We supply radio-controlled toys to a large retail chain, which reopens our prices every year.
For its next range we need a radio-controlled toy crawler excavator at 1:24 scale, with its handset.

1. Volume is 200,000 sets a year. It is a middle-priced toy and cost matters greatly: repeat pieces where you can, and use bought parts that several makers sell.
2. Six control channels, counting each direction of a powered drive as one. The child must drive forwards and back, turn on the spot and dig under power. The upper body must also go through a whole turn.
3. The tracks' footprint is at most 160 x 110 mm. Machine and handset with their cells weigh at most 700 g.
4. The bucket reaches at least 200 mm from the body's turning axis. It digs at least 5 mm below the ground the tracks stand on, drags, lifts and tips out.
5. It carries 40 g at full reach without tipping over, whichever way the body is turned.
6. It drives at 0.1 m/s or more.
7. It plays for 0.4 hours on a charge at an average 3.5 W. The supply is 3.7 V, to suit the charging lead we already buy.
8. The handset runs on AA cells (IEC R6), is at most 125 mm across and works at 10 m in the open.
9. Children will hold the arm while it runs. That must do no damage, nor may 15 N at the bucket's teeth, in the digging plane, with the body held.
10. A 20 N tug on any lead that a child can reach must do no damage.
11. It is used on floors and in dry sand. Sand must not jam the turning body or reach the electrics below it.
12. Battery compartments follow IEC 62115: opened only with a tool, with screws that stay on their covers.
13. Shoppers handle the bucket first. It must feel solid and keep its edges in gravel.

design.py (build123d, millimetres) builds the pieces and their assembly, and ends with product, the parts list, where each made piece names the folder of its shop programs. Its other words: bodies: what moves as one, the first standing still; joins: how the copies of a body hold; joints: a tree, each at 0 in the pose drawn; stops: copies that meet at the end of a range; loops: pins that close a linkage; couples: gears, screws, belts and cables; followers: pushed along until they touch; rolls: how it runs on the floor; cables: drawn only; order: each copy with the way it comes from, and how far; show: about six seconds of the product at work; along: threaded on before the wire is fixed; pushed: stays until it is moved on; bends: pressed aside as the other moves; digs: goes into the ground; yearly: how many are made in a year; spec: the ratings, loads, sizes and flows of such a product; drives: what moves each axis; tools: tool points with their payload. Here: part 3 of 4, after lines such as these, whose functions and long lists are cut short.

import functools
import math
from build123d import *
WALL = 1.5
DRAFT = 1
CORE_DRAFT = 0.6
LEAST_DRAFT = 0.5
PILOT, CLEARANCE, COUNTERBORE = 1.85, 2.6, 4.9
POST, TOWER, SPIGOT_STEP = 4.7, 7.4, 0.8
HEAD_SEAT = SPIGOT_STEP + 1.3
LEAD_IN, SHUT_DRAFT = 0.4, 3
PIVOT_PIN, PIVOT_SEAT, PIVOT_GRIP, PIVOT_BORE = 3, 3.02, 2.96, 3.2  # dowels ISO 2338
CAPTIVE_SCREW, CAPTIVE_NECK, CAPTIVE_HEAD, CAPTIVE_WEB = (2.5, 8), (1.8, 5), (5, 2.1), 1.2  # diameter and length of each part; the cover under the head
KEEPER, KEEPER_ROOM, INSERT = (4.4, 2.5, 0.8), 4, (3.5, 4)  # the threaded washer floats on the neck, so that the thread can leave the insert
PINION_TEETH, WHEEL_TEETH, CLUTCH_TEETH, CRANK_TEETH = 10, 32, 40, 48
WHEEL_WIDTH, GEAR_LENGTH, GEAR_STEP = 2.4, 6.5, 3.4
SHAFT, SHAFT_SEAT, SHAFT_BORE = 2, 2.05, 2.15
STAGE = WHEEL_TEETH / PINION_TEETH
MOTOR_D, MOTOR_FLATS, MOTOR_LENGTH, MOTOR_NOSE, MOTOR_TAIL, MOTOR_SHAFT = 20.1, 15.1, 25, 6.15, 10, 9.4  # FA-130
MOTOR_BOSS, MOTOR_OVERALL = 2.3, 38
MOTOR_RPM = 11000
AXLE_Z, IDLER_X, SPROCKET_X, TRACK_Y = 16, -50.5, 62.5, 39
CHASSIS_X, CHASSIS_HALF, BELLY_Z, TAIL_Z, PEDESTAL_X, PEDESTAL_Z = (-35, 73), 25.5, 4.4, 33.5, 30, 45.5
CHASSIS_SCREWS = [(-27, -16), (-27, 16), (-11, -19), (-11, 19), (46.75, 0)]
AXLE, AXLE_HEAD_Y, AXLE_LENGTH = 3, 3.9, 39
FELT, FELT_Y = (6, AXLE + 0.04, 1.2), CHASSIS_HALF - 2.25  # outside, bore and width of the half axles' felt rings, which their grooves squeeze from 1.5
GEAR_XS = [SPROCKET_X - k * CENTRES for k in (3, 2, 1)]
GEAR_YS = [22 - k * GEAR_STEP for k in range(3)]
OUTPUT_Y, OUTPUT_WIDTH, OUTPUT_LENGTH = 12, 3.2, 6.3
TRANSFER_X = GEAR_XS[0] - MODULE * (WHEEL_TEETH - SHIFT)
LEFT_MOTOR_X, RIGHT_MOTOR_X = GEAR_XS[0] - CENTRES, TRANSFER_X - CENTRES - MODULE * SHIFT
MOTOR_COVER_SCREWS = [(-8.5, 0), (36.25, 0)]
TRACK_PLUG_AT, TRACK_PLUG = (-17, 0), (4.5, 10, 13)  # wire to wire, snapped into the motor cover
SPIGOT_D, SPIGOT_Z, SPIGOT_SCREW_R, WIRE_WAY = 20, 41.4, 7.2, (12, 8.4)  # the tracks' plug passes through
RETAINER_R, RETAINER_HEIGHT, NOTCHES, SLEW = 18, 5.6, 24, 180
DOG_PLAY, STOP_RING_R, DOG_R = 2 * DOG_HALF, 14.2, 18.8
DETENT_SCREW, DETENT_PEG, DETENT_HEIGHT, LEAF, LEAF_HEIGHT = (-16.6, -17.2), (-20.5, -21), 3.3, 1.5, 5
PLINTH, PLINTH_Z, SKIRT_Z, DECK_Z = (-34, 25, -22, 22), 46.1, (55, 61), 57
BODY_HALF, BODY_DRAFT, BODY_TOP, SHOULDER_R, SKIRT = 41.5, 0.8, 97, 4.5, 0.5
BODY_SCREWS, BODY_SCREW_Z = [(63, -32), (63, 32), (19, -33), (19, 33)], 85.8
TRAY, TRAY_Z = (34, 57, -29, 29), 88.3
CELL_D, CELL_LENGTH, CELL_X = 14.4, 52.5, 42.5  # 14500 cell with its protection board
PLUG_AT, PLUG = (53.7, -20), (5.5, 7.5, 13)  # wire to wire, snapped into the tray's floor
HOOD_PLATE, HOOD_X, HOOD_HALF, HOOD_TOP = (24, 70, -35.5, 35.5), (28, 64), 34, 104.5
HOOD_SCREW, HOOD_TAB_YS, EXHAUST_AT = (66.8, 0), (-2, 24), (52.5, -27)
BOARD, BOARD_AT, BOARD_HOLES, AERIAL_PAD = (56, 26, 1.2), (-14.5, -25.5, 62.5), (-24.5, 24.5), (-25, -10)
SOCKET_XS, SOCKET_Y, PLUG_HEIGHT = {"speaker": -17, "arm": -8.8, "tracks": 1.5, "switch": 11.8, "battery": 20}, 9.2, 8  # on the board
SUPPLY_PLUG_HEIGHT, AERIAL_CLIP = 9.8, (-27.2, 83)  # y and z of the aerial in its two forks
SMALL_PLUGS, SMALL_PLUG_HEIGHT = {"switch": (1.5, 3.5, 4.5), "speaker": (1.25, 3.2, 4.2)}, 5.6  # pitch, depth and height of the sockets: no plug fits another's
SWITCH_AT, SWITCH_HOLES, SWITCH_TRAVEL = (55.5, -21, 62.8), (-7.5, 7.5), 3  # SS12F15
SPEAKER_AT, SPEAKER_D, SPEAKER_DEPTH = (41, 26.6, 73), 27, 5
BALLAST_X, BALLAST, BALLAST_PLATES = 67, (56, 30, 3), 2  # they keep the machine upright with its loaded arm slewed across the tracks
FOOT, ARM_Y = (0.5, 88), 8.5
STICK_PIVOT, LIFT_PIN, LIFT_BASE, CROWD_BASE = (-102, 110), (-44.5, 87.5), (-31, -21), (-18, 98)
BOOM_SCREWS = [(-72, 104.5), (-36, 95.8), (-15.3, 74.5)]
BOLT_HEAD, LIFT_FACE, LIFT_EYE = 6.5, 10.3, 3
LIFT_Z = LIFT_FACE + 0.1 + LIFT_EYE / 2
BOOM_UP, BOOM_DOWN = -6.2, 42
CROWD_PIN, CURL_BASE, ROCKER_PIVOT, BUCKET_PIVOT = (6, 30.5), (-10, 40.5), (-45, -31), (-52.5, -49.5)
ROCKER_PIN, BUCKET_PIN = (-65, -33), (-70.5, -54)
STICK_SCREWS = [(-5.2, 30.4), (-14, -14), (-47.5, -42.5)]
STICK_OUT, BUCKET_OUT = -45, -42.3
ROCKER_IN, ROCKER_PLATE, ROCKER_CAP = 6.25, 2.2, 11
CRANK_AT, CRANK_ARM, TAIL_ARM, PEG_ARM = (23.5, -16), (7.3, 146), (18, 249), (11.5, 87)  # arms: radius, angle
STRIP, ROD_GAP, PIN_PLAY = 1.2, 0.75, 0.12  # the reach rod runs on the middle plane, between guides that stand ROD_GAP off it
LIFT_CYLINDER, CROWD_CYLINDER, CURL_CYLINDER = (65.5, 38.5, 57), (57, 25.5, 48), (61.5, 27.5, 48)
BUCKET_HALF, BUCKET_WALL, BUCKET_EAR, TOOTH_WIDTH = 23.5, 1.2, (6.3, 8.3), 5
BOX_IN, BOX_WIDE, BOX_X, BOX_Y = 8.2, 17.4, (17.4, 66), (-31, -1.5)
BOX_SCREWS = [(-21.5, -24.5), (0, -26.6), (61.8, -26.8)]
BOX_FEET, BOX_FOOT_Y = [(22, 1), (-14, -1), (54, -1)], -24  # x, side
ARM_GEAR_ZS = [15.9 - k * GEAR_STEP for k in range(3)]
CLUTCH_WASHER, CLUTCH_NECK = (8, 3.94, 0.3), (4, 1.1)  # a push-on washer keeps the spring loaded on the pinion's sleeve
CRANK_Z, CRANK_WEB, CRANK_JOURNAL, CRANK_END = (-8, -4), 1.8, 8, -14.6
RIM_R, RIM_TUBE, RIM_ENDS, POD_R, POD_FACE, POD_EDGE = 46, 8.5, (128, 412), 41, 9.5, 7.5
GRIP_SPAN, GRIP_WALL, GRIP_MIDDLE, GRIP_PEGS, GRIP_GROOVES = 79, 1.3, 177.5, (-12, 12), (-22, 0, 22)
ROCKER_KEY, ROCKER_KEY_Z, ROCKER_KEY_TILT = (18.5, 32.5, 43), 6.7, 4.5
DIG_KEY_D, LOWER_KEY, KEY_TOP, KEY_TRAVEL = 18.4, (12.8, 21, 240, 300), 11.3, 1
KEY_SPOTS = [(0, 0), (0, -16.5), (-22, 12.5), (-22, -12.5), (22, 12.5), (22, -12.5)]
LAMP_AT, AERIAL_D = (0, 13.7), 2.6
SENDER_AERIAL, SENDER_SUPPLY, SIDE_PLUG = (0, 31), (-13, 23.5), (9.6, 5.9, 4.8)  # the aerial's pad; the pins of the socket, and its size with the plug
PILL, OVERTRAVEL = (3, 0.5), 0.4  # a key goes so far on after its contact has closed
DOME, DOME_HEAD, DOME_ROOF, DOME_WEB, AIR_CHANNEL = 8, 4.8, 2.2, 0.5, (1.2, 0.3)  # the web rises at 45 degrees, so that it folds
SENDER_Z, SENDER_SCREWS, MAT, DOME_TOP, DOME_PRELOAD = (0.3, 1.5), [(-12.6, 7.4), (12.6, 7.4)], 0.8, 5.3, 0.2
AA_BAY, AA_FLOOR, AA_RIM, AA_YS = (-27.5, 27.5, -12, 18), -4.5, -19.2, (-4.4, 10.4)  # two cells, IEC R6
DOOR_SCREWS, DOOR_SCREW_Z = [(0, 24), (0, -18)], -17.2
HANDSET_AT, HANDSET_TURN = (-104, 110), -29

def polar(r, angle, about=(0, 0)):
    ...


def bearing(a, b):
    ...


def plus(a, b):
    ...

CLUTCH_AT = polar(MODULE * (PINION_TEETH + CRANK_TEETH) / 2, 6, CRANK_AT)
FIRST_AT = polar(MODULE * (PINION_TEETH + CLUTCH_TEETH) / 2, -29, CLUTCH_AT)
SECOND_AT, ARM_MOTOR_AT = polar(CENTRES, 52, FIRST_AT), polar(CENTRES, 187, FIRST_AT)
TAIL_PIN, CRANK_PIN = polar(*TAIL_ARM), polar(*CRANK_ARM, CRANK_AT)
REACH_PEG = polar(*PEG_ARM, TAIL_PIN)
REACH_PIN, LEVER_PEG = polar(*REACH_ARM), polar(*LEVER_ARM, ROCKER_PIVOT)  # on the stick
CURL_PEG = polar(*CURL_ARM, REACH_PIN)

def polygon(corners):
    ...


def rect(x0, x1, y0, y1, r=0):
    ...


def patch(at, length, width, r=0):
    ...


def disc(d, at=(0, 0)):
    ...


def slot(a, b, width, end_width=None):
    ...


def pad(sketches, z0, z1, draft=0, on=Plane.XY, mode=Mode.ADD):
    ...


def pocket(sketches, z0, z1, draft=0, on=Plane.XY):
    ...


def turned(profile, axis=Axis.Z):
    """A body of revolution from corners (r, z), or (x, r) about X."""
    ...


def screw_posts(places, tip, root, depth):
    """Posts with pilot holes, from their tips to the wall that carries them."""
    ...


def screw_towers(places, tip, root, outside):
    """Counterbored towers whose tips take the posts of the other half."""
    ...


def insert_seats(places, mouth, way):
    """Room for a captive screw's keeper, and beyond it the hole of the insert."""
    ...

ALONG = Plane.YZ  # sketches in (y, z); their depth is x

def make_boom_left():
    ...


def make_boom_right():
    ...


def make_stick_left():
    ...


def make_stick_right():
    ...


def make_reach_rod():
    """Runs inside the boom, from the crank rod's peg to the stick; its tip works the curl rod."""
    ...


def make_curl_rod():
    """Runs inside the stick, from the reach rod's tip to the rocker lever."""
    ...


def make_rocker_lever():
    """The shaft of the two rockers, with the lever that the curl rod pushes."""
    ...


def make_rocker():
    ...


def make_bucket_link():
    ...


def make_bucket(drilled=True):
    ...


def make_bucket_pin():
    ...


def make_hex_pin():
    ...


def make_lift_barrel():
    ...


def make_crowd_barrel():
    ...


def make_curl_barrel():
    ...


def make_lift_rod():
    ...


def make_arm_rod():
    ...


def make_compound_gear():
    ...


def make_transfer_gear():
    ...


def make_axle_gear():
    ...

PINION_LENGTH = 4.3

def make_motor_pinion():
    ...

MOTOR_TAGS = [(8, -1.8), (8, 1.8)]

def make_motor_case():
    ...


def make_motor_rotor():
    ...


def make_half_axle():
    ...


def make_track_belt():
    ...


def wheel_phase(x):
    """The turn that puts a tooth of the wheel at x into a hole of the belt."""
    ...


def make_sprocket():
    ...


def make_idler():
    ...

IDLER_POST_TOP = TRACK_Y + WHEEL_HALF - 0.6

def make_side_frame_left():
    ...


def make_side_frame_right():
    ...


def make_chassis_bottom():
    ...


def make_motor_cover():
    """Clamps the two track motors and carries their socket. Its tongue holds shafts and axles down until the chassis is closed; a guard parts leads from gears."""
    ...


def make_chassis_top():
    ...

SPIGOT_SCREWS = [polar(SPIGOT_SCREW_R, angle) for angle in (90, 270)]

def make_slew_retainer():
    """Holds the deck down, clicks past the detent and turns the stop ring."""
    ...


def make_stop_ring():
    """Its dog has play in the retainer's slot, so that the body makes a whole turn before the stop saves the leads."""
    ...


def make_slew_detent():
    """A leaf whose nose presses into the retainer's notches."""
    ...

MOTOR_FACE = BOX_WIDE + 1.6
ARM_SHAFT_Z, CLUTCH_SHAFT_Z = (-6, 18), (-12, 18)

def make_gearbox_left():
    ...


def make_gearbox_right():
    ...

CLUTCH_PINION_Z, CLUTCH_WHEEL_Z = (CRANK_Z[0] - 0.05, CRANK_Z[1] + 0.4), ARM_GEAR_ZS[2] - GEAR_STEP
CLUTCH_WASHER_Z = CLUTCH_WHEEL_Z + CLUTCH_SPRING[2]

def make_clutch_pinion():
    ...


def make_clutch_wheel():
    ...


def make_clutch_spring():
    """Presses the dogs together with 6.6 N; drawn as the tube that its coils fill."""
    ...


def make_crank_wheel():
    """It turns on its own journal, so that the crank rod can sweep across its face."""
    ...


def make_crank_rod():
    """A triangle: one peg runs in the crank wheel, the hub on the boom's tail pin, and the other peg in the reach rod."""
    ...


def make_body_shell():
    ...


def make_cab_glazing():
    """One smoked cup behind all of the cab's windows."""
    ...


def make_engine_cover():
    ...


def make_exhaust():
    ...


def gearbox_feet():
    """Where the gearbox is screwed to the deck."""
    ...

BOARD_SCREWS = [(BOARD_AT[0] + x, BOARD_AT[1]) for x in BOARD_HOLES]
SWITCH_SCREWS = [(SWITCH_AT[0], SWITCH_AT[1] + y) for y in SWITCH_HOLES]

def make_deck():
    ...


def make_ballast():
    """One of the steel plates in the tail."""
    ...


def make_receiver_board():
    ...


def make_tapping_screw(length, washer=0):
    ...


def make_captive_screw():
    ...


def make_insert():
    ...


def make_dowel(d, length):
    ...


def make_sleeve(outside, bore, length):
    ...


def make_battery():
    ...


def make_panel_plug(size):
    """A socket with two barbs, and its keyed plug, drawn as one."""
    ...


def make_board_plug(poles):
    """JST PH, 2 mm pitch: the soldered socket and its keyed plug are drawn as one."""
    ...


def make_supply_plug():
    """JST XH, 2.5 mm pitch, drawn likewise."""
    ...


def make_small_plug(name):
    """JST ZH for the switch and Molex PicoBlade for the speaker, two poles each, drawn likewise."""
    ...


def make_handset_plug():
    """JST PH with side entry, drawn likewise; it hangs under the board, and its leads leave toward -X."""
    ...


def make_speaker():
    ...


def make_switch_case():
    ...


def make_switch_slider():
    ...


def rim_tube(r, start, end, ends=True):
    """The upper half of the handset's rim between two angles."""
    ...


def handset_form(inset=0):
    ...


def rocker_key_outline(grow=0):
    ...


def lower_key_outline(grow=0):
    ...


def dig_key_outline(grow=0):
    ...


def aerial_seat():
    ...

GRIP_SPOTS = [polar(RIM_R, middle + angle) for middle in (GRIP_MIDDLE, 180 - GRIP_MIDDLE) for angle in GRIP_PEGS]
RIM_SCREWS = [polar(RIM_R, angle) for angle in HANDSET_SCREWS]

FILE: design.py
def make_handset_front():
    ceiling, (inner, outer, _) = POD_FACE - WALL, ROCKER_KEY
    with BuildPart() as front:
        add(handset_form())
        add(handset_form(WALL), mode=Mode.SUBTRACT)
        # Seats of the rockers' trunnions, posts and bosses
        seats = [(way * x, 0) for way in (1, -1) for x in (inner - 1.1, outer + 1.1)]
        pad([patch(at, 1.5, 5) for at in seats], ceiling + 0.6, ROCKER_KEY_Z - 1.6)
        pocket([patch(at, 1.6, 2.15) for at in seats], ROCKER_KEY_Z, ROCKER_KEY_Z - 1.7)
        for x, _ in seats:
            pocket(disc(2.15, (0, ROCKER_KEY_Z)), x - 0.8, x + 0.8, on=ALONG)
        screw_posts(RIM_SCREWS, -SPIGOT_STEP, RIM_TUBE - WALL, 7.4)
        screw_posts(SENDER_SCREWS, SENDER_Z[1], ceiling, 5.6)
        pad([disc(5, at) for at in GRIP_SPOTS], RIM_TUBE - WALL + 0.3, RIM_TUBE - 3.8)
        pocket([disc(2.7, at) for at in GRIP_SPOTS], RIM_TUBE - 4, RIM_TUBE + 1, -LEAST_DRAFT)
        key = rocker_key_outline(0.3)
        pocket([key, Rot(0, 0, 180) * key, dig_key_outline(0.2), lower_key_outline(0.2), disc(3.1, LAMP_AT)], POD_FACE + 1, ceiling - 0.5)
        add(aerial_seat(), mode=Mode.SUBTRACT)
    return front.part


CONTACT = (11, 12, 0.4)


def handset_back():
    """Built like the front, and then mirrored."""
    x0, x1, y0, y1 = AA_BAY
    with BuildPart() as back:
        add(handset_form())
        add(handset_form(WALL), mode=Mode.SUBTRACT)
        screw_towers(RIM_SCREWS, 0, RIM_TUBE - WALL, RIM_TUBE)
        # Battery bay with slots for its contacts, and pegs under the keys
        outside = rect(x0 - WALL, x1 + WALL, y0 - WALL, y1 + WALL, 2)
        pad(outside, POD_FACE - 1, -AA_RIM, LEAST_DRAFT)
        pad(outside, POD_FACE - 1, -AA_FLOOR - WALL, LEAST_DRAFT)
        pocket(rect(*AA_BAY, 0.5), -AA_FLOOR, -AA_RIM, -LEAST_DRAFT)
        edge = CONTACT[0] / 2 + 0.15
        walls = [(y0 - 0.2, AA_YS[0] - edge), (AA_YS[0] + edge, AA_YS[1] - edge), (AA_YS[1] + edge, y1 + 0.2)]  # plus and minus each have a slot of their own
        pad([rect(x0 - 0.2, x0 + 1.6, *wall) for wall in walls], -AA_FLOOR, -AA_RIM - 2.8, LEAST_DRAFT)
        pad([rect(x0 + 0.6, x0 + 1.6, a - 1, b + 1) for a, b in walls] + [patch((x1 - 1.1, y), 1, 2.4) for y in (y0 + 1.1, y1 - 1.1)], -AA_FLOOR, -AA_FLOOR + 2.9)
        pocket([patch((x0 + 0.6, y), 1.2, 3) for y in AA_YS], -AA_FLOOR, -AA_FLOOR - WALL)
        pad([disc(2.4, at) for at in ((0, 0), (-22, 12.5), (22, 12.5), (-22, -11), (22, -11), (0, -11.5))], -SENDER_Z[0], -AA_FLOOR - WALL + 0.1, -DRAFT)
        webs = [rect(x - 0.6, x + 0.6, y, wall) for (x, y), wall in zip(DOOR_SCREWS, (y1 + 1, y0 - 1))]
        pad([disc(TOWER, at) for at in DOOR_SCREWS] + webs, -DOOR_SCREW_Z, POD_FACE - 0.2, -CORE_DRAFT)
        insert_seats(DOOR_SCREWS, -DOOR_SCREW_Z, -1)
        add(aerial_seat(), mode=Mode.SUBTRACT)
    return back.part


def make_handset_back():
    return mirror(handset_back(), Plane.XY)


def make_battery_door():
    x0, x1, y0, y1 = AA_BAY
    with BuildPart() as door:
        pad([rect(x0 - WALL, x1 + WALL, y0 - WALL, y1 + WALL, 2), slot(*DOOR_SCREWS, 10)], AA_RIM, AA_RIM - WALL)
        pad([disc(CAPTIVE_HEAD[0] + 3, at) for at in DOOR_SCREWS], AA_RIM, DOOR_SCREW_Z, DRAFT)
        pocket([disc(CAPTIVE_HEAD[0] + 0.4, at) for at in DOOR_SCREWS], DOOR_SCREW_Z - CAPTIVE_WEB, AA_RIM - WALL, -DRAFT)
        pocket([disc(CAPTIVE_SCREW[0] + 0.2, at) for at in DOOR_SCREWS], DOOR_SCREW_Z, AA_RIM)
        pad([rect(way * (x1 - 1.1), way * (x1 - 0.1), y0 + 0.5, y1 - 0.5) for way in (1, -1)], AA_RIM, AA_RIM + 2.6)  # lips that keep the contacts in
    return door.part


def grip_form():
    with BuildPart() as form:
        add(rim_tube(RIM_TUBE + 0.05 + GRIP_WALL, -GRIP_SPAN / 2, GRIP_SPAN / 2, ends=False))
        groove = Pos(RIM_R, 0, 0) * Rot(90, 0, 0) * Solid.make_torus(RIM_TUBE + GRIP_WALL + 1.2, 1.6)
        add([Rot(0, 0, angle) * groove for angle in GRIP_GROOVES], mode=Mode.SUBTRACT)
        pocket(disc(2 * POD_R - 1.4), 0, 12)
    return form.part.solid()


def make_handset_grip():
    with BuildPart() as grip:
        add(grip_form())
        add(rim_tube(RIM_TUBE + 0.05, -GRIP_SPAN / 2 - 1, GRIP_SPAN / 2 + 1, ends=False), mode=Mode.SUBTRACT)
        pad([disc(2.7, polar(RIM_R, angle)) for angle in GRIP_PEGS], RIM_TUBE + 0.6, RIM_TUBE - 2.9, CORE_DRAFT)
    return grip.part


def make_rocker_key():
    inner, outer, _ = ROCKER_KEY
    with BuildPart() as key:
        pad(rocker_key_outline(), ROCKER_KEY_Z, KEY_TOP, DRAFT)
        fillet(key.faces().sort_by(Axis.Z)[-1].edges(), 0.8)
        pocket(rocker_key_outline(-1.3), ROCKER_KEY_Z, KEY_TOP - 1.5, DRAFT)
        pad([disc(3, at) for at in KEY_SPOTS[4:]], DOME_TOP, KEY_TOP - 1.3, -DRAFT)
        pad(disc(2.2, ((inner + outer) / 2, 0)), SENDER_Z[1] + MAT + 0.1, KEY_TOP - 1.3, -DRAFT)
        for x0, x1 in ((inner - 1.8, inner + 1.2), (outer - 1.2, outer + 1.8)):
            pad(disc(2, (0, ROCKER_KEY_Z)), x0, x1, on=ALONG)
        arrow = [(0, 16.6), (-2.6, 12.4), (-1, 12.4), (-1, 8.6), (1, 8.6), (1, 12.4), (2.6, 12.4)]
        pocket([polygon([(23.5 + x, way * y) for x, y in arrow]) for way in (1, -1)], KEY_TOP, KEY_TOP - 0.35)
    return key.part


def key_legs(spot):
    """They land on the board at the end of the overtravel."""
    return [plus(spot, (way * 5.6, 1)) for way in (1, -1)]


def key_fork(post):
    """It straddles a post of the sender board, so that the round key's legs stay over their holes in the mat."""
    reach, gap = math.hypot(*post), POST + 0.8  # the hole in the shell, not the fork, guides the key
    fork = rect(DIG_KEY_D / 2 - 1, reach + 1, -gap / 2 - WALL, gap / 2 + WALL, 0.5) - slot((reach, 0), (reach + 2, 0), gap)
    return (Rot(0, 0, bearing((0, 0), post)) * fork).face()


def push_key(outline, spot, posts=()):
    flange = POD_FACE - WALL
    with BuildPart() as key:
        pad(outline(), flange, KEY_TOP, DRAFT)
        fillet(key.faces().sort_by(Axis.Z)[-1].edges(), 0.8)
        pad([outline(1), *map(key_fork, posts)], flange - 1.1, flange)
        pocket(outline(-1.3), flange - 1.1, KEY_TOP - 1.4, DRAFT)
        pad(disc(3, spot), DOME_TOP, KEY_TOP - 1.2, -DRAFT)
        pad([disc(1.8, at) for at in key_legs(spot)], SENDER_Z[1] + KEY_TRAVEL, KEY_TOP - 1.2, -LEAST_DRAFT)
    return key.part


def make_dig_key():
    return push_key(dig_key_outline, KEY_SPOTS[0], SENDER_SCREWS)


def make_lower_key():
    return push_key(lower_key_outline, KEY_SPOTS[1])


PILL_Z = SENDER_Z[1] + KEY_TRAVEL + DOME_PRELOAD - OVERTRAVEL


def make_contact_pill():
    with BuildPart() as pill:
        pad(disc(PILL[0]), 0, PILL[1])
    return pill.part


def make_key_mat():
    """Silicone domes, moulded onto carbon pills: they close the board's contacts and push the keys back."""
    low, height, gap = SENDER_Z[1], DOME_TOP + DOME_PRELOAD - SENDER_Z[1], PILL_Z + PILL[1] - SENDER_Z[1]
    foot, head, inside = DOME / 2, DOME_HEAD / 2, DOME / 2 - DOME_WEB * math.sqrt(2)
    half = [(6, -21.3, 3), (11, -17, 2), (28, -17, 3), (28, 17.5, 3), (16.5, 17.5, 2), (15, 10.6, 1)]
    with BuildPart() as mat:
        pad(polygon(half + [(-x, y, r) for x, y, r in half[::-1]]), low, low + MAT)
        add([Pos(*at, low) * turned([(0, 0), (foot, 0), (foot, MAT), (head, MAT + foot - head), (head - 0.1, height), (0, height)]) for at in KEY_SPOTS])
        add([Pos(*at, low) * turned([(0, 0), (inside + 0.05, 0), (inside, MAT), (inside + MAT - DOME_ROOF, DOME_ROOF), (PILL[0] / 2 + 0.1, DOME_ROOF), (PILL[0] / 2, gap), (0, gap)]) for at in KEY_SPOTS], mode=Mode.SUBTRACT)
        pocket([disc(POST + 0.1, at) for at in SENDER_SCREWS] + [disc(2.4, at) for spot in KEY_SPOTS[:2] for at in key_legs(spot)], low, low + MAT)
        # Air channels join the domes to each other and to the holes of the lower key's legs
        pocket([slot(KEY_SPOTS[a], KEY_SPOTS[b], AIR_CHANNEL[0]) for a, b in ((0, 1), (1, 3), (3, 2), (1, 5), (5, 4))], low, low + AIR_CHANNEL[1], SHUT_DRAFT)
    return mat.part


SENDER_OUTLINE = [(-28.5, -17), (-11, -17), (-6, -21.5), (6, -21.5), (11, -17), (28.5, -17), (28.5, 21), (15, 33), (-15, 33), (-28.5, 21)]


def make_sender_board():
    with BuildPart() as board:
        pad(polygon(SENDER_OUTLINE), 0, SENDER_Z[1] - SENDER_Z[0])
        pocket([disc(CLEARANCE, at) for at in SENDER_SCREWS], 0, 2)
    return board.part


def make_aerial_bush():
    """Its axis is X; the shells close on its neck."""
    with BuildPart() as bush:
        add(turned([(-3.7, 0), (-3.7, 4.4), (-2.2, 4.4), (-2.2, 3.5), (0.1, 3.5), (0.1, 4.7), (7.2, 4.7, 0.8), (7.2, 0)], Axis.X))
        pocket(disc(4.6), -3.7, 5.4, DRAFT, on=ALONG)
        pocket(disc(AERIAL_D + 0.1), 5, 7.2, on=ALONG)
    return bush.part


def make_aerial_tip():
    with BuildPart() as tip:
        add(turned([(0, 0), (2.8, 0), (2.65, 11, 2.4), (0, 11)]))
        pocket(disc(AERIAL_D - 0.1), 0, 9, LEAST_DRAFT)  # it grips the lead's soft sheath
    return tip.part


def make_lamp():
    with BuildPart() as lamp:
        add(turned([(0, 0), (1.9, 0), (1.9, 1), (1.5, 1), (1.5, 5.16, 1.35), (0, 5.16)]))
        pad([patch((x, 0), 0.5, 0.5) for x in (-1.25, 1.25)], 0, -4)
    return lamp.part


def make_aa_cell():
    with BuildPart() as cell:
        add(turned([(0, 0), (6.75, 0), (7.15, 0.5), (7.15, 48.6), (6.75, 49.1), (2.55, 49.1), (2.55, 50.3), (0, 50.3)]))
    return cell.part


AA_BUTTON, AA_SPRING = 0.6, 3.3  # the springs, 7 long when free, are drawn as cones at their fitted length


def cell_contact(poles, tag):
    """A plate along Y, facing +X, with a button or a spring at each place."""
    width, height, thick = CONTACT
    ys = [y for y, _ in poles]
    with BuildPart() as contact:
        half = width / 2 + (0 if tag else 1.5)
        pad(rect(min(ys) - half, max(ys) + half, 7.25 - height, 7.25), 0, thick, on=ALONG)
        if tag:
            pad(rect(-1.2, 1.2, 7.25, 10.6), 0, thick, on=ALONG)
        for y, reach in poles:
            base = 3.6 if reach == AA_SPRING else 2.2
            add(Pos(thick, y, 0) * turned([(0, 0), (0, base), (reach, 1.8), (reach, 0)], Axis.X))
    return contact.part


def make_plus_contact():
    return cell_contact([(0, AA_BUTTON)], True)


def make_minus_contact():
    return cell_contact([(0, AA_SPRING)], True)


def make_bridge_contact():
    half = (AA_YS[1] - AA_YS[0]) / 2
    return cell_contact([(-half, AA_SPRING), (half, AA_BUTTON)], False)


# Placing

LEFT, RIGHT, UP, DOWN, FORWARD, BACK = [0, -1, 0], [0, 1, 0], [0, 0, 1], [0, 0, -1], [-1, 0, 0], [1, 0, 0]
FLIP = Rot(180, 0, 0)


def side(at, y=0, turn=0, way=1):
    """A piece drawn in side view, at (x, z); its Z points left, or right if way is -1."""
    return Pos(at[0], y, at[1]) * Rot(90, 0, 0) * Rot(0, 0, turn) * (Location() if way > 0 else FLIP)


def on_arm(at=(0, 0), z=0, turn=0, way=1):
    return side(plus(FOOT, at), ARM_Y - z, turn, way)


def of_stick(at):
    return plus(STICK_PIVOT, at)


def arm_point(at, z=0):
    return [FOOT[0] + at[0], ARM_Y - z, FOOT[1] + at[1]]


def gear_train(turn, at, meshes):
    """The turn of each further gear (teeth of the last, its own teeth, its place) that puts its teeth into the gaps."""
    turns = []
    for last, teeth, place in meshes:
        way = bearing(at, place)
        turn, at = way + 180 - (180 - (way - turn) * last) / teeth, place
        turns.append(turn)
    return turns


SIDES = (("left", 1), ("right", -1))
TRACK_MESHES = [(WHEEL_TEETH, PINION_TEETH, (x, AXLE_Z)) for x in GEAR_XS[::-1]]
LEFT_TURNS = gear_train(0, (SPROCKET_X, AXLE_Z), TRACK_MESHES + [(WHEEL_TEETH, PINION_TEETH, (LEFT_MOTOR_X, AXLE_Z))])

RIGHT_TURNS = gear_train(0, (SPROCKET_X, AXLE_Z), TRACK_MESHES + [(WHEEL_TEETH, WHEEL_TEETH, (TRANSFER_X, AXLE_Z)), (WHEEL_TEETH, PINION_TEETH, (RIGHT_MOTOR_X, AXLE_Z))])
ARM_GEAR_ATS = [FIRST_AT, SECOND_AT, FIRST_AT]
ARM_TURNS = gear_train(CRANK_ARM[1], CRANK_AT, [(CRANK_TEETH, PINION_TEETH, CLUTCH_AT), (CLUTCH_TEETH, PINION_TEETH, FIRST_AT)] + [(WHEEL_TEETH, PINION_TEETH, at) for at in (SECOND_AT, FIRST_AT, ARM_MOTOR_AT)])
MOTORS = [side((LEFT_MOTOR_X, AXLE_Z), -MOTOR_LENGTH / 2, 90), side((RIGHT_MOTOR_X, AXLE_Z), MOTOR_LENGTH / 2, 90, -1), on_arm(ARM_MOTOR_AT, MOTOR_FACE, 180, -1)]
PINION_Z = MOTOR_SHAFT - PINION_LENGTH
PINIONS = [side((LEFT_MOTOR_X, AXLE_Z), -MOTOR_LENGTH / 2 - PINION_Z, LEFT_TURNS[-1]), side((RIGHT_MOTOR_X, AXLE_Z), MOTOR_LENGTH / 2 + PINION_Z, RIGHT_TURNS[-1], -1), on_arm(ARM_MOTOR_AT, BOX_WIDE - 0.3, ARM_TURNS[-1], -1)]
CYLINDERS = {"left lift": (LIFT_BASE, LIFT_PIN, LIFT_Z), "right lift": (LIFT_BASE, LIFT_PIN, -LIFT_Z), "crowd": (CROWD_BASE, of_stick(CROWD_PIN), 0), "curl": (of_stick(CURL_BASE), of_stick(ROCKER_PIN), 0)}
BARRELS = [on_arm(base, z, bearing(base, pin)) for base, pin, z in CYLINDERS.values()]
RODS = [on_arm(pin, z, bearing(pin, base)) for base, pin, z in CYLINDERS.values()]
BOARD_TOP = BOARD_AT[2] + BOARD[2]
HANDSET = Pos(*HANDSET_AT, WALL - AA_RIM) * Rot(0, 0, HANDSET_TURN)
CELL_Z = AA_FLOOR - 7.25


def socket(name):
    return Pos(BOARD_AT[0] + SOCKET_XS[name], BOARD_AT[1] + SOCKET_Y, BOARD_TOP)


def held(x, y, z):
    """A point of the handset, as it lies."""
    return list((HANDSET * Pos(x, y, z)).position)


def held_way(x, y, z):
    return list(Vector(held(x, y, z)) - Vector(held(0, 0, 0)))


COVER_SCREWS = [Pos(*HOOD_SCREW, BODY_TOP), *(HANDSET * Pos(*at, DOOR_SCREW_Z) * FLIP for at in DOOR_SCREWS)]  # where each cover bears
AERIAL_END = (-34, 108, 2.8 + AA_RIM - WALL)
AERIAL_WAY = (-0.7, 0.7, 0)

if __name__ == "__main__":
    screw, short_screw, idler_screw = make_tapping_screw(8), make_tapping_screw(6), make_tapping_screw(8, 6.4)
    compound_gear, axle_gear, half_axle, pinion, case, rotor = make_compound_gear(), make_axle_gear(), make_half_axle(), make_motor_pinion(), make_motor_case(), make_motor_rotor()
    belt, sprocket, idler = make_track_belt(), make_sprocket(), make_idler()
    long_pin, short_pin, rocker, hex_pin, bucket_pin = make_dowel(PIVOT_PIN, 18), make_dowel(PIVOT_PIN, 12), make_rocker(), make_hex_pin(), make_bucket_pin()
    lift_barrel, lift_rod, arm_rod = make_lift_barrel(), make_lift_rod(), make_arm_rod()
    track_shaft, arm_shaft, ballast = make_dowel(SHAFT, 48), make_dowel(SHAFT, 24), make_ballast()
    grip, rocker_key, aa_cell, pill = make_handset_grip(), make_rocker_key(), make_aa_cell(), make_contact_pill()
    captive_screw, keeper, insert, felt_ring = make_captive_screw(), make_sleeve(*KEEPER), make_insert(), make_sleeve(*FELT)
    assembly = Compound(children=[
        Location() * make_chassis_bottom(),  # Chassis bottom-1
        Location() * make_chassis_top(),  # Chassis top-1
        Location() * make_motor_cover(),  # Motor cover-1
        side((0, 0)) * make_side_frame_left(),  # Side frame left-1
        side((0, 0)) * make_side_frame_right(),  # Side frame right-1
        *[side((0, 0), -way * TRACK_Y) * belt for _, way in SIDES],  # Track belt
        *[side((SPROCKET_X, AXLE_Z), -way * TRACK_Y, wheel_phase(SPROCKET_X), way) * sprocket for _, way in SIDES],  # Sprocket
        *[side((IDLER_X, AXLE_Z), -way * TRACK_Y, wheel_phase(IDLER_X), way) * idler for _, way in SIDES],  # Idler
        *[side((IDLER_X, AXLE_Z), -way * IDLER_POST_TOP, 0, way) * idler_screw for _, way in SIDES],  # Idler screw
        *[side((SPROCKET_X, AXLE_Z), -way * AXLE_HEAD_Y, 0, -way) * half_axle for _, way in SIDES],  # Half axle
        *[side((SPROCKET_X, AXLE_Z), -way * (FELT_Y - FELT[2] / 2), 0, way) * felt_ring for _, way in SIDES],  # Felt ring
        *[side((SPROCKET_X, AXLE_Z), -way * OUTPUT_Y, 0, way) * axle_gear for _, way in SIDES],  # Axle gear
        *[side((x, AXLE_Z), -way * y, turn, way) * compound_gear for _, way in SIDES for x, y, turn in zip(GEAR_XS, GEAR_YS, LEFT_TURNS[2::-1])],  # Compound gear
        *[on_arm(at, z, turn) * compound_gear for at, z, turn in zip(ARM_GEAR_ATS, ARM_GEAR_ZS, ARM_TURNS[3:0:-1])],  # Compound gear
        side((TRANSFER_X, AXLE_Z), GEAR_YS[0], RIGHT_TURNS[3], -1) * make_transfer_gear(),  # Transfer gear-1
        *[side((x, AXLE_Z), 24) * track_shaft for x in GEAR_XS],  # Track gear shaft
        side((TRANSFER_X, AXLE_Z), 23.9) * make_dowel(SHAFT, 8),  # Transfer shaft-1
        *[place * case for place in MOTORS],  # Motor case
        *[place * rotor for place in MOTORS],  # Motor rotor
        *[place * pinion for place in PINIONS],  # Motor pinion
        *[Pos(*at, AXLE_Z - HEAD_SEAT) * FLIP * screw for at in CHASSIS_SCREWS],  # Chassis screw
        *[Pos(*at, AXLE_Z + 2.8) * screw for at in MOTOR_COVER_SCREWS],  # Motor cover screw
        Pos(*TRACK_PLUG_AT, AXLE_Z + WALL) * make_panel_plug(TRACK_PLUG),  # Track plug-1
        Location() * make_slew_retainer(),  # Slew retainer-1
        Pos(0, 0, SPIGOT_Z + 0.05) * make_stop_ring(),  # Stop ring-1
        Pos(0, 0, SPIGOT_Z - RETAINER_HEIGHT) * make_slew_detent(),  # Slew detent-1
        Pos(*DETENT_SCREW, SPIGOT_Z - RETAINER_HEIGHT) * FLIP * screw,  # Detent screw-1
        *[Pos(*at, SPIGOT_Z - 2) * FLIP * screw for at in SPIGOT_SCREWS],  # Retainer screw
        Location() * make_deck(),  # Deck-1
        Location() * make_body_shell(),  # Body shell-1
        Location() * make_cab_glazing(),  # Cab glazing-1
        Location() * make_engine_cover(),  # Engine cover-1
        Pos(*EXHAUST_AT, HOOD_TOP) * make_exhaust(),  # Exhaust-1
        COVER_SCREWS[0] * Pos(0, 0, CAPTIVE_WEB) * captive_screw,  # Engine cover screw-1
        *[place * Pos(0, 0, -depth) * keeper for place, depth in zip(COVER_SCREWS, (KEEPER_ROOM, KEEPER[2], KEEPER[2]))],  # Screw keeper
        *[place * Pos(0, 0, -KEEPER_ROOM) * insert for place in COVER_SCREWS],  # Screw insert
        *[Pos(*at, BODY_SCREW_Z - HEAD_SEAT) * FLIP * screw for at in BODY_SCREWS],  # Body screw
        side((CELL_X, TRAY_Z + CELL_D / 2)) * make_battery(),  # Battery-1
        Pos(*PLUG_AT, TRAY_Z) * make_panel_plug(PLUG),  # Battery plug-1
        Pos(*BOARD_AT) * make_receiver_board(),  # Receiver board-1
        socket("battery") * make_supply_plug(),  # Supply plug-1
        socket("switch") * make_small_plug("switch"),  # Switch plug-1
        socket("arm") * make_board_plug(2),  # Two-pole plug-1
        socket("speaker") * make_small_plug("speaker"),  # Speaker plug-1
        socket("tracks") * make_board_plug(4),  # Four-pole plug-1
        *[Pos(*at, BOARD_TOP) * short_screw for at in BOARD_SCREWS],  # Board screw
        Pos(*SWITCH_AT) * make_switch_case(),  # Switch case-1
        Pos(*SWITCH_AT) * Pos(0, SWITCH_TRAVEL / 2, 0) * make_switch_slider(),  # Switch slider-1
        *[Pos(*at, SWITCH_AT[2] + 0.5) * short_screw for at in SWITCH_SCREWS],  # Switch screw
        side((SPEAKER_AT[0], SPEAKER_AT[2]), SPEAKER_AT[1], 0, -1) * make_speaker(),  # Speaker-1
        *[Pos(BALLAST_X + k * BALLAST[2], 0, DECK_Z + BALLAST[1] / 2) * ALONG.location * ballast for k in range(BALLAST_PLATES)],  # Ballast
        on_arm() * make_gearbox_left(),  # Gearbox left-1
        on_arm() * make_gearbox_right(),  # Gearbox right-1
        *[on_arm(at, -HEAD_SEAT, 0, -1) * screw for at in BOX_SCREWS],  # Gearbox screw
        *[Pos(*at, FOOT[1] + BOX_FOOT_Y + 1.8) * screw for at in gearbox_feet()],  # Gearbox foot screw
        *[on_arm(at, ARM_SHAFT_Z[0]) * arm_shaft for at in (FIRST_AT, SECOND_AT)],  # Arm gear shaft
        on_arm(CLUTCH_AT, CLUTCH_SHAFT_Z[0]) * make_dowel(SHAFT, 30),  # Clutch shaft-1
        on_arm(CLUTCH_AT, 0, ARM_TURNS[0]) * make_clutch_pinion(),  # Clutch pinion-1
        on_arm(CLUTCH_AT, 0, ARM_TURNS[0]) * make_clutch_wheel(),  # Clutch wheel-1
        on_arm(CLUTCH_AT, CLUTCH_WHEEL_Z) * make_clutch_spring(),  # Clutch spring-1
        on_arm(CLUTCH_AT, CLUTCH_WASHER_Z) * make_sleeve(*CLUTCH_WASHER),  # Clutch washer-1
        on_arm(CRANK_AT, 0, CRANK_ARM[1]) * make_crank_wheel(),  # Crank wheel-1
        on_arm() * make_crank_rod(),  # Crank rod-1
        on_arm(TAIL_PIN, -7) * make_dowel(PIVOT_PIN, 14),  # Tail pin-1
        on_arm() * make_boom_left(),  # Boom left-1
        on_arm() * make_boom_right(),  # Boom right-1
        *[on_arm(at, -HEAD_SEAT, 0, -1) * screw for at in BOOM_SCREWS],  # Boom screw
        on_arm(z=-STRIP / 2) * make_reach_rod(),  # Reach rod-1
        on_arm(of_stick(REACH_PIN), -5) * make_dowel(PIVOT_PIN, 10),  # Reach pin-1
        *[on_arm(at, -9) * long_pin for at in (STICK_PIVOT, of_stick(ROCKER_PIN))],  # Pivot pin
        *[on_arm(at, -6) * short_pin for at in (CROWD_BASE, of_stick(CROWD_PIN), of_stick(CURL_BASE))],  # Cylinder pin
        on_arm(STICK_PIVOT) * make_stick_left(),  # Stick left-1
        on_arm(STICK_PIVOT) * make_stick_right(),  # Stick right-1
        *[on_arm(of_stick(at), -HEAD_SEAT, 0, -1) * short_screw for at in STICK_SCREWS],  # Stick screw
        on_arm(of_stick(CURL_PEG), 0, bearing(CURL_PEG, LEVER_PEG)) * make_curl_rod(),  # Curl rod-1
        on_arm(of_stick(ROCKER_PIVOT)) * make_rocker_lever(),  # Rocker lever-1
        *[on_arm(of_stick(ROCKER_PIVOT), way * ROCKER_IN, bearing(ROCKER_PIVOT, ROCKER_PIN), way) * rocker for _, way in SIDES],  # Rocker
        on_arm(of_stick(ROCKER_PIN), 0, bearing(ROCKER_PIN, BUCKET_PIN)) * make_bucket_link(),  # Bucket link-1
        on_arm(of_stick(BUCKET_PIVOT)) * make_bucket(),  # Bucket-1
        *[on_arm(of_stick(at), way * BUCKET_EAR[1], 0, way) * bucket_pin for at, way in ((BUCKET_PIVOT, 1), (BUCKET_PIN, -1))],  # Bucket pin
        *[place * lift_barrel for place in BARRELS[:2]],  # Lift barrel
        BARRELS[2] * make_crowd_barrel(),  # Crowd barrel-1
        BARRELS[3] * make_curl_barrel(),  # Curl barrel-1
        *[place * lift_rod for place in RODS[:2]],  # Lift rod
        *[place * arm_rod for place in RODS[2:]],  # Arm rod
        *[on_arm(at, way * (LIFT_Z + LIFT_EYE / 2 + 0.15), 30, way) * hex_pin for at in (LIFT_BASE, LIFT_PIN) for _, way in SIDES],  # Hex pin
        HANDSET * make_handset_front(),  # Handset front-1
        HANDSET * make_handset_back(),  # Handset back-1
        *[HANDSET * Rot(0, 0, angle) * grip for angle in (GRIP_MIDDLE, 180 - GRIP_MIDDLE)],  # Handset grip
        *[HANDSET * Rot(0, 0, angle) * rocker_key for angle in (180, 0)],  # Rocker key
        HANDSET * make_dig_key(),  # Dig key-1
        HANDSET * make_lower_key(),  # Lower key-1
        HANDSET * make_key_mat(),  # Key mat-1
        *[HANDSET * Pos(*at, PILL_Z) * pill for at in KEY_SPOTS],  # Contact pill
        HANDSET * Pos(0, 0, SENDER_Z[0]) * make_sender_board(),  # Sender board-1
        HANDSET * Pos(*LAMP_AT, SENDER_Z[1] + 4) * make_lamp(),  # Lamp-1
        HANDSET * Pos(*SENDER_SUPPLY, SENDER_Z[0]) * make_handset_plug(),  # Handset plug-1
        *[HANDSET * Pos(*at, SENDER_Z[0]) * FLIP * short_screw for at in SENDER_SCREWS],  # Sender screw
        *[HANDSET * Pos(*at, -HEAD_SEAT) * FLIP * screw for at in RIM_SCREWS],  # Handset screw
        HANDSET * make_battery_door(),  # Battery door-1
        *[place * Pos(0, 0, CAPTIVE_WEB) * captive_screw for place in COVER_SCREWS[1:]],  # Door screw
        *[HANDSET * Pos(way * (AA_BAY[1] - CONTACT[2] - AA_SPRING), y, CELL_Z) * Rot(0, -90 * way, 0) * aa_cell for y, way in zip(AA_YS, (-1, 1))],  # AA cell
        HANDSET * Pos(AA_BAY[0], AA_YS[1], CELL_Z) * make_plus_contact(),  # Plus contact-1
        HANDSET * Pos(AA_BAY[0], AA_YS[0], CELL_Z) * make_minus_contact(),  # Minus contact-1
        HANDSET * Pos(AA_BAY[1], sum(AA_YS) / 2, CELL_Z) * Rot(0, 0, 180) * make_bridge_contact(),  # Bridge contact-1
        HANDSET * Pos(0, POD_R, 0) * Rot(0, 0, 90) * make_aerial_bush(),  # Aerial bush-1
        HANDSET * Pos(0, POD_R + 5.3, 0) * Rot(90, 0, 0) * make_sleeve(4, AERIAL_D, 4),  # Aerial crimp-1
        HANDSET * Plane(AERIAL_END, z_dir=AERIAL_WAY).location * make_aerial_tip(),  # Aerial tip-1
    ])


# The product

ORANGE, GREY, DARK, BLACK, WHITE = "#f7a62e plastic", "#62666a plastic", "#33383c plastic", "#17191b plastic", "#eeeae0 plastic"
MOTOR = f"130 brushed DC motor 3.7 V {MOTOR_RPM} rpm with knurled shaft and 100 nF suppressor"
SWITCH = "slide switch SS12F15 0.5 A"


def made(name, material, finish, **more):
    return {name: {"folder": name.lower().replace(" ", "_"), "material": material, "finish": finish, **more}}


def family(material, finish, *names):
    return {key: value for name in names for key, value in made(name, material, finish).items()}


def bought(what, *names, **more):
    return {name: {"bought": what, **more} for name in names}


def copies(name, *numbers):
    return [f"{name}-{k}" for k in numbers]


def hinge(name, on, at, z=0, **more):
    return {"name": name, "type": "hinge", "on": on, "moves": name, "at": arm_point(at, z), "axis": LEFT, **more}


def axle(name, x, y):
    return {"name": name, "type": "hinge", "on": "chassis", "moves": name, "at": [x, y, AXLE_Z], "axis": LEFT}


def loop(a, b, at, z=0):
    return {"between": [a, b], "at": arm_point(at, z), "axis": LEFT}


def couple(follows, drive, ratio, *between):
    return {"follows": follows, "drive": drive, "ratio": -ratio, "between": list(between)}


def put(names, way=None, travel=30):
    names = [names] if isinstance(names, str) else names
    return {"put": names, "from": way, "travel": travel} if way else {"put": names}


def group(name, *steps):
    return {"group": name, "steps": list(steps)}


def outward(cylinder):
    base, pin, _ = CYLINDERS[cylinder]
    x, z = polar(1, bearing(base, pin))
    return [x, 0, z]


def backward(cylinder):
    return [-v for v in outward(cylinder)]


PILLS = copies("Contact pill", *range(1, len(KEY_SPOTS) + 1))
BALLASTS = copies("Ballast", *range(1, BALLAST_PLATES + 1))
BOARD_PLUGS = ["Supply plug-1", "Four-pole plug-1", "Two-pole plug-1", "Switch plug-1", "Speaker plug-1"]
bodies = {"chassis": ["Chassis bottom-1"]}
joints, couples, joins, order = [], [], [], []
for k, (name, way) in enumerate(SIDES, 1):
    gears = [f"{name} gear {n}" for n in (1, 2, 3)]
    wheels = copies("Compound gear", 3 * k - 2, 3 * k - 1, 3 * k)
    bodies |= {f"{name} sprocket": [f"Sprocket-{k}", f"Half axle-{k}", f"Axle gear-{k}"], f"{name} idler": [f"Idler-{k}"], f"{name} rotor": [f"Motor rotor-{k}", f"Motor pinion-{k}"]}
    bodies |= {body: [wheel] for body, wheel in zip(gears, wheels)}
    joints += [axle(f"{name} sprocket", SPROCKET_X, -way * CHASSIS_HALF), axle(f"{name} idler", IDLER_X, -way * TRACK_Y), axle(f"{name} rotor", (LEFT_MOTOR_X, RIGHT_MOTOR_X)[k - 1], 0)]
    joints += [axle(body, x, -way * (y - GEAR_LENGTH / 2)) for body, x, y in zip(gears, GEAR_XS, GEAR_YS)]
    couples += [{"follows": f"{name} idler", "drive": f"{name} sprocket", "between": [f"Sprocket-{k}", f"Idler-{k}"], "belt": f"Track belt-{k}"},
                couple(gears[2], f"{name} sprocket", STAGE, wheels[2], f"Axle gear-{k}"), couple(gears[1], gears[2], STAGE, wheels[1], wheels[2]), couple(gears[0], gears[1], STAGE, wheels[0], wheels[1])]
    joins += [[f"Axle gear-{k}", f"Half axle-{k}", "press"], [f"Sprocket-{k}", f"Half axle-{k}", "press"], [f"Rocker-{k}", "Rocker lever-1", "press"], ["Pivot pin-2", f"Rocker-{k}", "press"],
              [f"Hex pin-{k}", f"Gearbox {name}-1", "press"], [f"Hex pin-{k + 2}", f"Boom {name}-1", "press"], [f"Bucket pin-{k}", "Bucket-1", "press"], [f"Handset grip-{k}", "Handset front-1", "glue"]]

bodies |= {
    "transfer gear": ["Transfer gear-1"],
    "upper": ["Deck-1", "Body shell-1", "Cab glazing-1", "Engine cover-1", "Exhaust-1", "Engine cover screw-1", "Screw keeper-1", "Screw insert-1", "Slew retainer-1", "Battery-1", "Battery plug-1", "Receiver board-1", *BOARD_PLUGS, "Switch case-1", "Speaker-1", *BALLASTS,
              "Gearbox left-1", "Gearbox right-1", "Motor case-3", "Clutch shaft-1", *copies("Hex pin", 1, 2), *copies("Retainer screw", 1, 2), *copies("Body screw", 1, 2, 3, 4),
              *copies("Board screw", 1, 2), *copies("Switch screw", 1, 2), *copies("Gearbox screw", 1, 2, 3), *copies("Gearbox foot screw", 1, 2, 3), *copies("Arm gear shaft", 1, 2)],
    "stop ring": ["Stop ring-1"],
    "switch": ["Switch slider-1"],
    "arm rotor": ["Motor rotor-3", "Motor pinion-3"],
    **{f"arm gear {n}": [f"Compound gear-{6 + n}"] for n in (1, 2, 3)},
    "clutch": ["Clutch pinion-1", "Clutch wheel-1", "Clutch spring-1", "Clutch washer-1"],
    "crank": ["Crank wheel-1"],
    "crank rod": ["Crank rod-1"],
    "boom": ["Boom left-1", "Boom right-1", "Pivot pin-1", "Cylinder pin-1", "Tail pin-1", *copies("Boom screw", 1, 2, 3), *copies("Hex pin", 3, 4)],
    "reach rod": ["Reach rod-1"],
    "stick": ["Stick left-1", "Stick right-1", "Reach pin-1", *copies("Cylinder pin", 2, 3), *copies("Stick screw", 1, 2, 3)],
    "curl rod": ["Curl rod-1"],
    "rocker": ["Rocker lever-1", "Pivot pin-2", *copies("Rocker", 1, 2)],
    "bucket link": ["Bucket link-1"],
    "bucket": ["Bucket-1", *copies("Bucket pin", 1, 2)],
    **{f"{name} barrel": [copy] for name, copy in zip(CYLINDERS, ("Lift barrel-1", "Lift barrel-2", "Crowd barrel-1", "Curl barrel-1"))},
    **{f"{name} piston": [copy] for name, copy in zip(CYLINDERS, ("Lift rod-1", "Lift rod-2", "Arm rod-1", "Arm rod-2"))},
    "left key": ["Rocker key-1"], "right key": ["Rocker key-2"], "dig key": ["Dig key-1"], "lower key": ["Lower key-1"],
}

joints += [
    axle("transfer gear", TRANSFER_X, GEAR_YS[0] - 2),
    {"name": "slew", "type": "hinge", "on": "chassis", "moves": "upper", "at": [0, 0, PEDESTAL_Z - 1], "axis": UP, "range": [-SLEW, SLEW], "holds_by": ["Slew detent-1", "Slew retainer-1"]},
    {"name": "stop ring", "type": "hinge", "on": "chassis", "moves": "stop ring", "at": [0, 0, SPIGOT_Z + 1], "axis": UP, "range": [DOG_PLAY - SLEW, SLEW - DOG_PLAY]},
    {"name": "switch", "type": "slide", "on": "upper", "moves": "switch", "at": list(SWITCH_AT), "axis": RIGHT, "range": [-SWITCH_TRAVEL, 0]},
    hinge("crank", "upper", CRANK_AT, (CRANK_Z[0] + CRANK_END) / 2),
    hinge("clutch", "upper", CLUTCH_AT, 4),
    *(hinge(f"arm gear {n}", "upper", at, z - GEAR_LENGTH / 2) for n, (at, z) in enumerate(zip(ARM_GEAR_ATS, ARM_GEAR_ZS), 1)),
    hinge("arm rotor", "upper", ARM_MOTOR_AT, MOTOR_FACE + 10),
    hinge("crank rod", "crank", CRANK_PIN, sum(CRANK_Z) / 2),
    hinge("boom", "upper", (0, 0), range=[BOOM_UP, BOOM_DOWN]),
    hinge("reach rod", "crank rod", REACH_PEG),
    hinge("stick", "boom", STICK_PIVOT, range=[STICK_OUT, 0]),
    hinge("curl rod", "reach rod", of_stick(CURL_PEG)),
    hinge("rocker", "stick", of_stick(ROCKER_PIVOT)),
    hinge("bucket link", "rocker", of_stick(ROCKER_PIN)),
    hinge("bucket", "stick", of_stick(BUCKET_PIVOT), range=[BUCKET_OUT, 0]),
    *(hinge(f"{name} barrel", on, base, z) for (name, (base, _, z)), on in zip(CYLINDERS.items(), ("upper", "upper", "boom", "stick"))),
    *({"name": f"{name} piston", "type": "slide", "on": f"{name} barrel", "moves": f"{name} piston", "at": arm_point(polar(sizes[0] - 5, bearing(base, pin), base), z), "axis": outward(name), "range": stroke}
      for (name, (base, pin, z)), sizes, stroke in zip(CYLINDERS.items(), (LIFT_CYLINDER, LIFT_CYLINDER, CROWD_CYLINDER, CURL_CYLINDER), ([-26.7, 3.6], [-26.7, 3.6], [-23.7, 0.1], [-12, 0.1]))),
    *({"name": f"{name} key", "type": "hinge", "on": "chassis", "moves": f"{name} key", "at": held(-way * sum(ROCKER_KEY[:2]) / 2, 0, ROCKER_KEY_Z), "axis": held_way(1, 0, 0), "range": [-ROCKER_KEY_TILT, ROCKER_KEY_TILT]} for name, way in SIDES),
    *({"name": name, "type": "slide", "on": "chassis", "moves": name, "at": held(*at, POD_FACE), "axis": UP, "range": [-KEY_TRAVEL, 0]} for name, at in zip(("dig key", "lower key"), KEY_SPOTS)),
]

couples += [
    couple("left rotor", "left gear 1", STAGE, "Motor pinion-1", "Compound gear-1"),
    couple("transfer gear", "right gear 1", 1, "Transfer gear-1", "Compound gear-4"),
    couple("right rotor", "transfer gear", STAGE, "Motor pinion-2", "Transfer gear-1"),
    couple("clutch", "crank", CRANK_TEETH / PINION_TEETH, "Clutch pinion-1", "Crank wheel-1"),
    couple("arm gear 3", "clutch", CLUTCH_TEETH / PINION_TEETH, "Compound gear-9", "Clutch wheel-1"),
    couple("arm gear 2", "arm gear 3", STAGE, "Compound gear-8", "Compound gear-9"),
    couple("arm gear 1", "arm gear 2", STAGE, "Compound gear-7", "Compound gear-8"),
    couple("arm rotor", "arm gear 1", STAGE, "Motor pinion-3", "Compound gear-7"),
]

joins += [
    *([f"Motor pinion-{k}", f"Motor rotor-{k}", "press"] for k in (1, 2, 3)),
    ["Clutch washer-1", "Clutch pinion-1", "press"],
    ["Cab glazing-1", "Body shell-1", "glue"], ["Exhaust-1", "Engine cover-1", "glue"], ["Battery plug-1", "Body shell-1", "snap"], ["Track plug-1", "Motor cover-1", "snap"],
    *([f"Screw insert-{k}", shell, "press"] for k, shell in enumerate(("Body shell-1", "Handset back-1", "Handset back-1"), 1)),
    *([plug, "Receiver board-1", "solder"] for plug in BOARD_PLUGS),
    ["Lamp-1", "Sender board-1", "solder"], ["Handset plug-1", "Sender board-1", "solder"],
    *(["Key mat-1", pill, "overmould"] for pill in PILLS),
]

order += [
    *(group(f"motor {k}", put([f"Motor case-{k}", f"Motor rotor-{k}"]), put(f"Motor pinion-{k}", way, 8)) for k, way in ((1, LEFT), (2, RIGHT), (3, RIGHT))),
    *(group(f"axle {k}", put(f"Half axle-{k}"), put(f"Axle gear-{k}", way, 42), put(f"Felt ring-{k}", way, 24), put(f"Sprocket-{k}", way, 22)) for k, way in ((1, LEFT), (2, RIGHT))),
    *(group(f"shaft {k}", put(f"Track gear shaft-{k}"), put(f"Compound gear-{k}", LEFT, 20), put(f"Compound gear-{k + 3}", RIGHT, 20)) for k in (1, 2, 3)),
    group("transfer", put("Transfer shaft-1"), put("Transfer gear-1", RIGHT, 10)),
    group("motor cover", put("Motor cover-1"), put("Track plug-1", UP, 10)),
    *(group(f"{name} frame", put(f"Side frame {name}-1"), put(f"Idler-{k}", way, 15), put(f"Idler screw-{k}", way, 12)) for k, (name, way) in enumerate((("left", LEFT), ("right", RIGHT)), 1)),
    put("Chassis bottom-1"),
    *(put(f"@{name}", UP, 35) for name in ("axle 1", "axle 2", "shaft 3", "shaft 2", "shaft 1", "transfer", "motor 1", "motor 2", "left frame", "right frame", "motor cover")),
    put(copies("Motor cover screw", 1, 2), UP, 20),

    group("stick", put("Stick right-1"), put([*copies("Cylinder pin", 2, 3), "Reach pin-1"], LEFT, 14), put("Rocker lever-1", LEFT, 20), put("Reach rod-1", LEFT, 10), put("Curl rod-1", LEFT, 15),
          put(["Arm rod-1", "Curl barrel-1"], LEFT, 15), put("Stick left-1", LEFT, 15), put(copies("Stick screw", 1, 2, 3), RIGHT, 15), put("Crowd barrel-1", backward("crowd"), 25), put("Arm rod-2", outward("curl"), 25),
          put("Bucket link-1", FORWARD, 20), put("Rocker-2", RIGHT, 6), put("Pivot pin-2", LEFT, 20), put("Rocker-1", LEFT, 6)),
    group("boom", put("Boom right-1"), put(["Pivot pin-1", "Cylinder pin-1", "Tail pin-1"], LEFT, 20), put("Crank rod-1", LEFT, 18), put("@stick", LEFT, 30), put("Boom left-1", LEFT, 22), put(copies("Boom screw", 1, 2, 3), RIGHT, 18)),
    group("clutch", put("Clutch pinion-1"), put("Clutch wheel-1", LEFT, 15), put("Clutch spring-1", LEFT, 12), put("Clutch washer-1", LEFT, 6)),
    *(group(f"{name} lift", put(f"Lift barrel-{k}"), put(f"Lift rod-{k}", outward(f"{name} lift"), 20)) for k, (name, _) in enumerate(SIDES, 1)),
    group("arm", put("Gearbox right-1"), put(["Clutch shaft-1", *copies("Arm gear shaft", 1, 2)], LEFT, 28), put("Crank wheel-1", LEFT, 25), put("@clutch", LEFT, 30), *(put(f"Compound gear-{k}", LEFT, 20) for k in (9, 8, 7)),
          put("@boom", LEFT, 35), put("Gearbox left-1", LEFT, 30), put(copies("Gearbox screw", 1, 2, 3), RIGHT, 20), put("@motor 3", LEFT, 22),
          put("@left lift", LEFT, 20), put("@right lift", RIGHT, 20), put(copies("Hex pin", 1, 3), LEFT, 12), put(copies("Hex pin", 2, 4), RIGHT, 12),
          put("Bucket-1", DOWN, 30), put("Bucket pin-1", LEFT, 20), put("Bucket pin-2", RIGHT, 20)),

    group("receiver", put("Receiver board-1"), put(BOARD_PLUGS, UP, 10)),
    group("shell", put("Body shell-1"), put("Cab glazing-1", DOWN, 70), put("Battery plug-1", UP, 15), put("Screw insert-1", UP, 12)),
    group("engine cover", put("Engine cover-1"), put("Exhaust-1", UP, 6)),
    group("upper", put("Deck-1"), put("@arm", UP, 35), put(copies("Gearbox foot screw", 1, 2, 3), UP, 12), put("Speaker-1", UP, 30), *(put(plate, UP, 35) for plate in BALLASTS), put(["Switch case-1", "Switch slider-1"], UP, 35),
          put(copies("Switch screw", 1, 2), UP, 12), put("@receiver", UP, 30), put(copies("Board screw", 1, 2), UP, 12), {"put": ["@shell"], "path": [[0, 0, 36], [130, 0, 0]]}, put(copies("Body screw", 1, 2, 3, 4), DOWN, 40),
          put("Chassis top-1", DOWN, 12), put("Stop ring-1", DOWN, 30), put("Slew retainer-1", DOWN, 32), put(copies("Retainer screw", 1, 2), DOWN, 35), put("Slew detent-1", DOWN, 28), put("Detent screw-1", DOWN, 30)),
    # The tracks' plug, led down the spigot before the shell goes on, is pushed into its socket while the upper body hangs over the chassis
    put("@upper", UP, 30), put(copies("Chassis screw", 1, 2, 3, 4, 5), DOWN, 20),
    {"put": copies("Track belt", 1, 2), "in_place": "opened"},  # the endless belts are stretched over their wheels
    put(["Battery-1", "Screw keeper-1"], UP, 20), {"put": ["@engine cover"], "path": [[3, 0, 0], [0, 0, 20]]}, put("Engine cover screw-1", UP, 10),

    group("sender", put("Sender board-1"), put("Lamp-1", UP, 8), put("Handset plug-1", DOWN, 8)),
    group("key mat", put(PILLS), put("Key mat-1", UP, 8)),
    # The contacts' leads are soldered on while the back lies open, and plugged into the board as it closes
    group("handset back", put("Handset back-1"), put(copies("Screw insert", 2, 3), DOWN, 12), put(["Plus contact-1", "Minus contact-1", "Bridge contact-1"], DOWN, 20)),
    group("aerial", put("Aerial bush-1"), put("Aerial crimp-1", held_way(0, -1, 0), 12)),
    group("handset", put("Handset front-1"), put(copies("Handset grip", 1, 2), UP, 12), put([*copies("Rocker key", 1, 2), "Dig key-1", "Lower key-1"], DOWN, 15), put("@key mat", DOWN, 10), put("@sender", DOWN, 15),
          put(copies("Sender screw", 1, 2), DOWN, 10), put("@aerial", DOWN, 10), put("@handset back", DOWN, 10), put(copies("Handset screw", 1, 2, 3, 4), DOWN, 18),
          put([*copies("AA cell", 1, 2), *copies("Screw keeper", 2, 3)], DOWN, 20), put("Battery door-1", DOWN, 10), put(copies("Door screw", 1, 2), DOWN, 12)),
    put("@handset", UP, 30), put("Aerial tip-1", UP, 10),
]


def lead(colour, *points, d=1):
    return {"d": d, "finish": f"{colour} plastic", "through": [[body, list(at), list(way)] for body, at, way in points]}


def plug_top(name, pole, poles=2):
    x, y, z = socket(name).position
    pitch, height = (2.5, SUPPLY_PLUG_HEIGHT) if name == "battery" else (SMALL_PLUGS[name][0], SMALL_PLUG_HEIGHT) if name in SMALL_PLUGS else (2, PLUG_HEIGHT)
    return "upper", (x + pitch * (pole + (1 - poles) / 2), y, z + height), UP


def motor_tag(k, pole):
    return tuple((MOTORS[k] * Pos(*MOTOR_TAGS[pole], -MOTOR_LENGTH - MOTOR_BOSS)).position)


# Supply: the 3.7 V 500 mAh cell, through its plug and J1 (3 A each) and the resettable fuse F1, feeds three H-bridges of AO3401A and AO3400A (4 A).
# A motor runs on 0.3 A. Stalled it takes 0.9 A, which opens its own resettable fuse (F2 to F4: they hold 0.4 A and trip at 0.8); all three starting, with the speaker, take 2.7 A.
# The slide switch on J2 feeds the decoder and the radio's 3 V regulator (20 mA); without them every bridge rests, and draws nothing.
# The cell is unplugged for charging; its USB charging lead is left out
# Left and right track motors: Q14 to Q21, J3, four leads down the slew spigot, a loop of slack, and the plug on the motor cover (2 A).
# Arm motor: Q10 to Q13, J4. Speaker: Q3, J5. The lamp stands on the board, in the cab. No brakes, encoders or stop button.
# Handset: two AA cells, 3 V and 20 mA, feed the sender board through its plug; the key mat's six carbon pills close its contacts.
cables = []
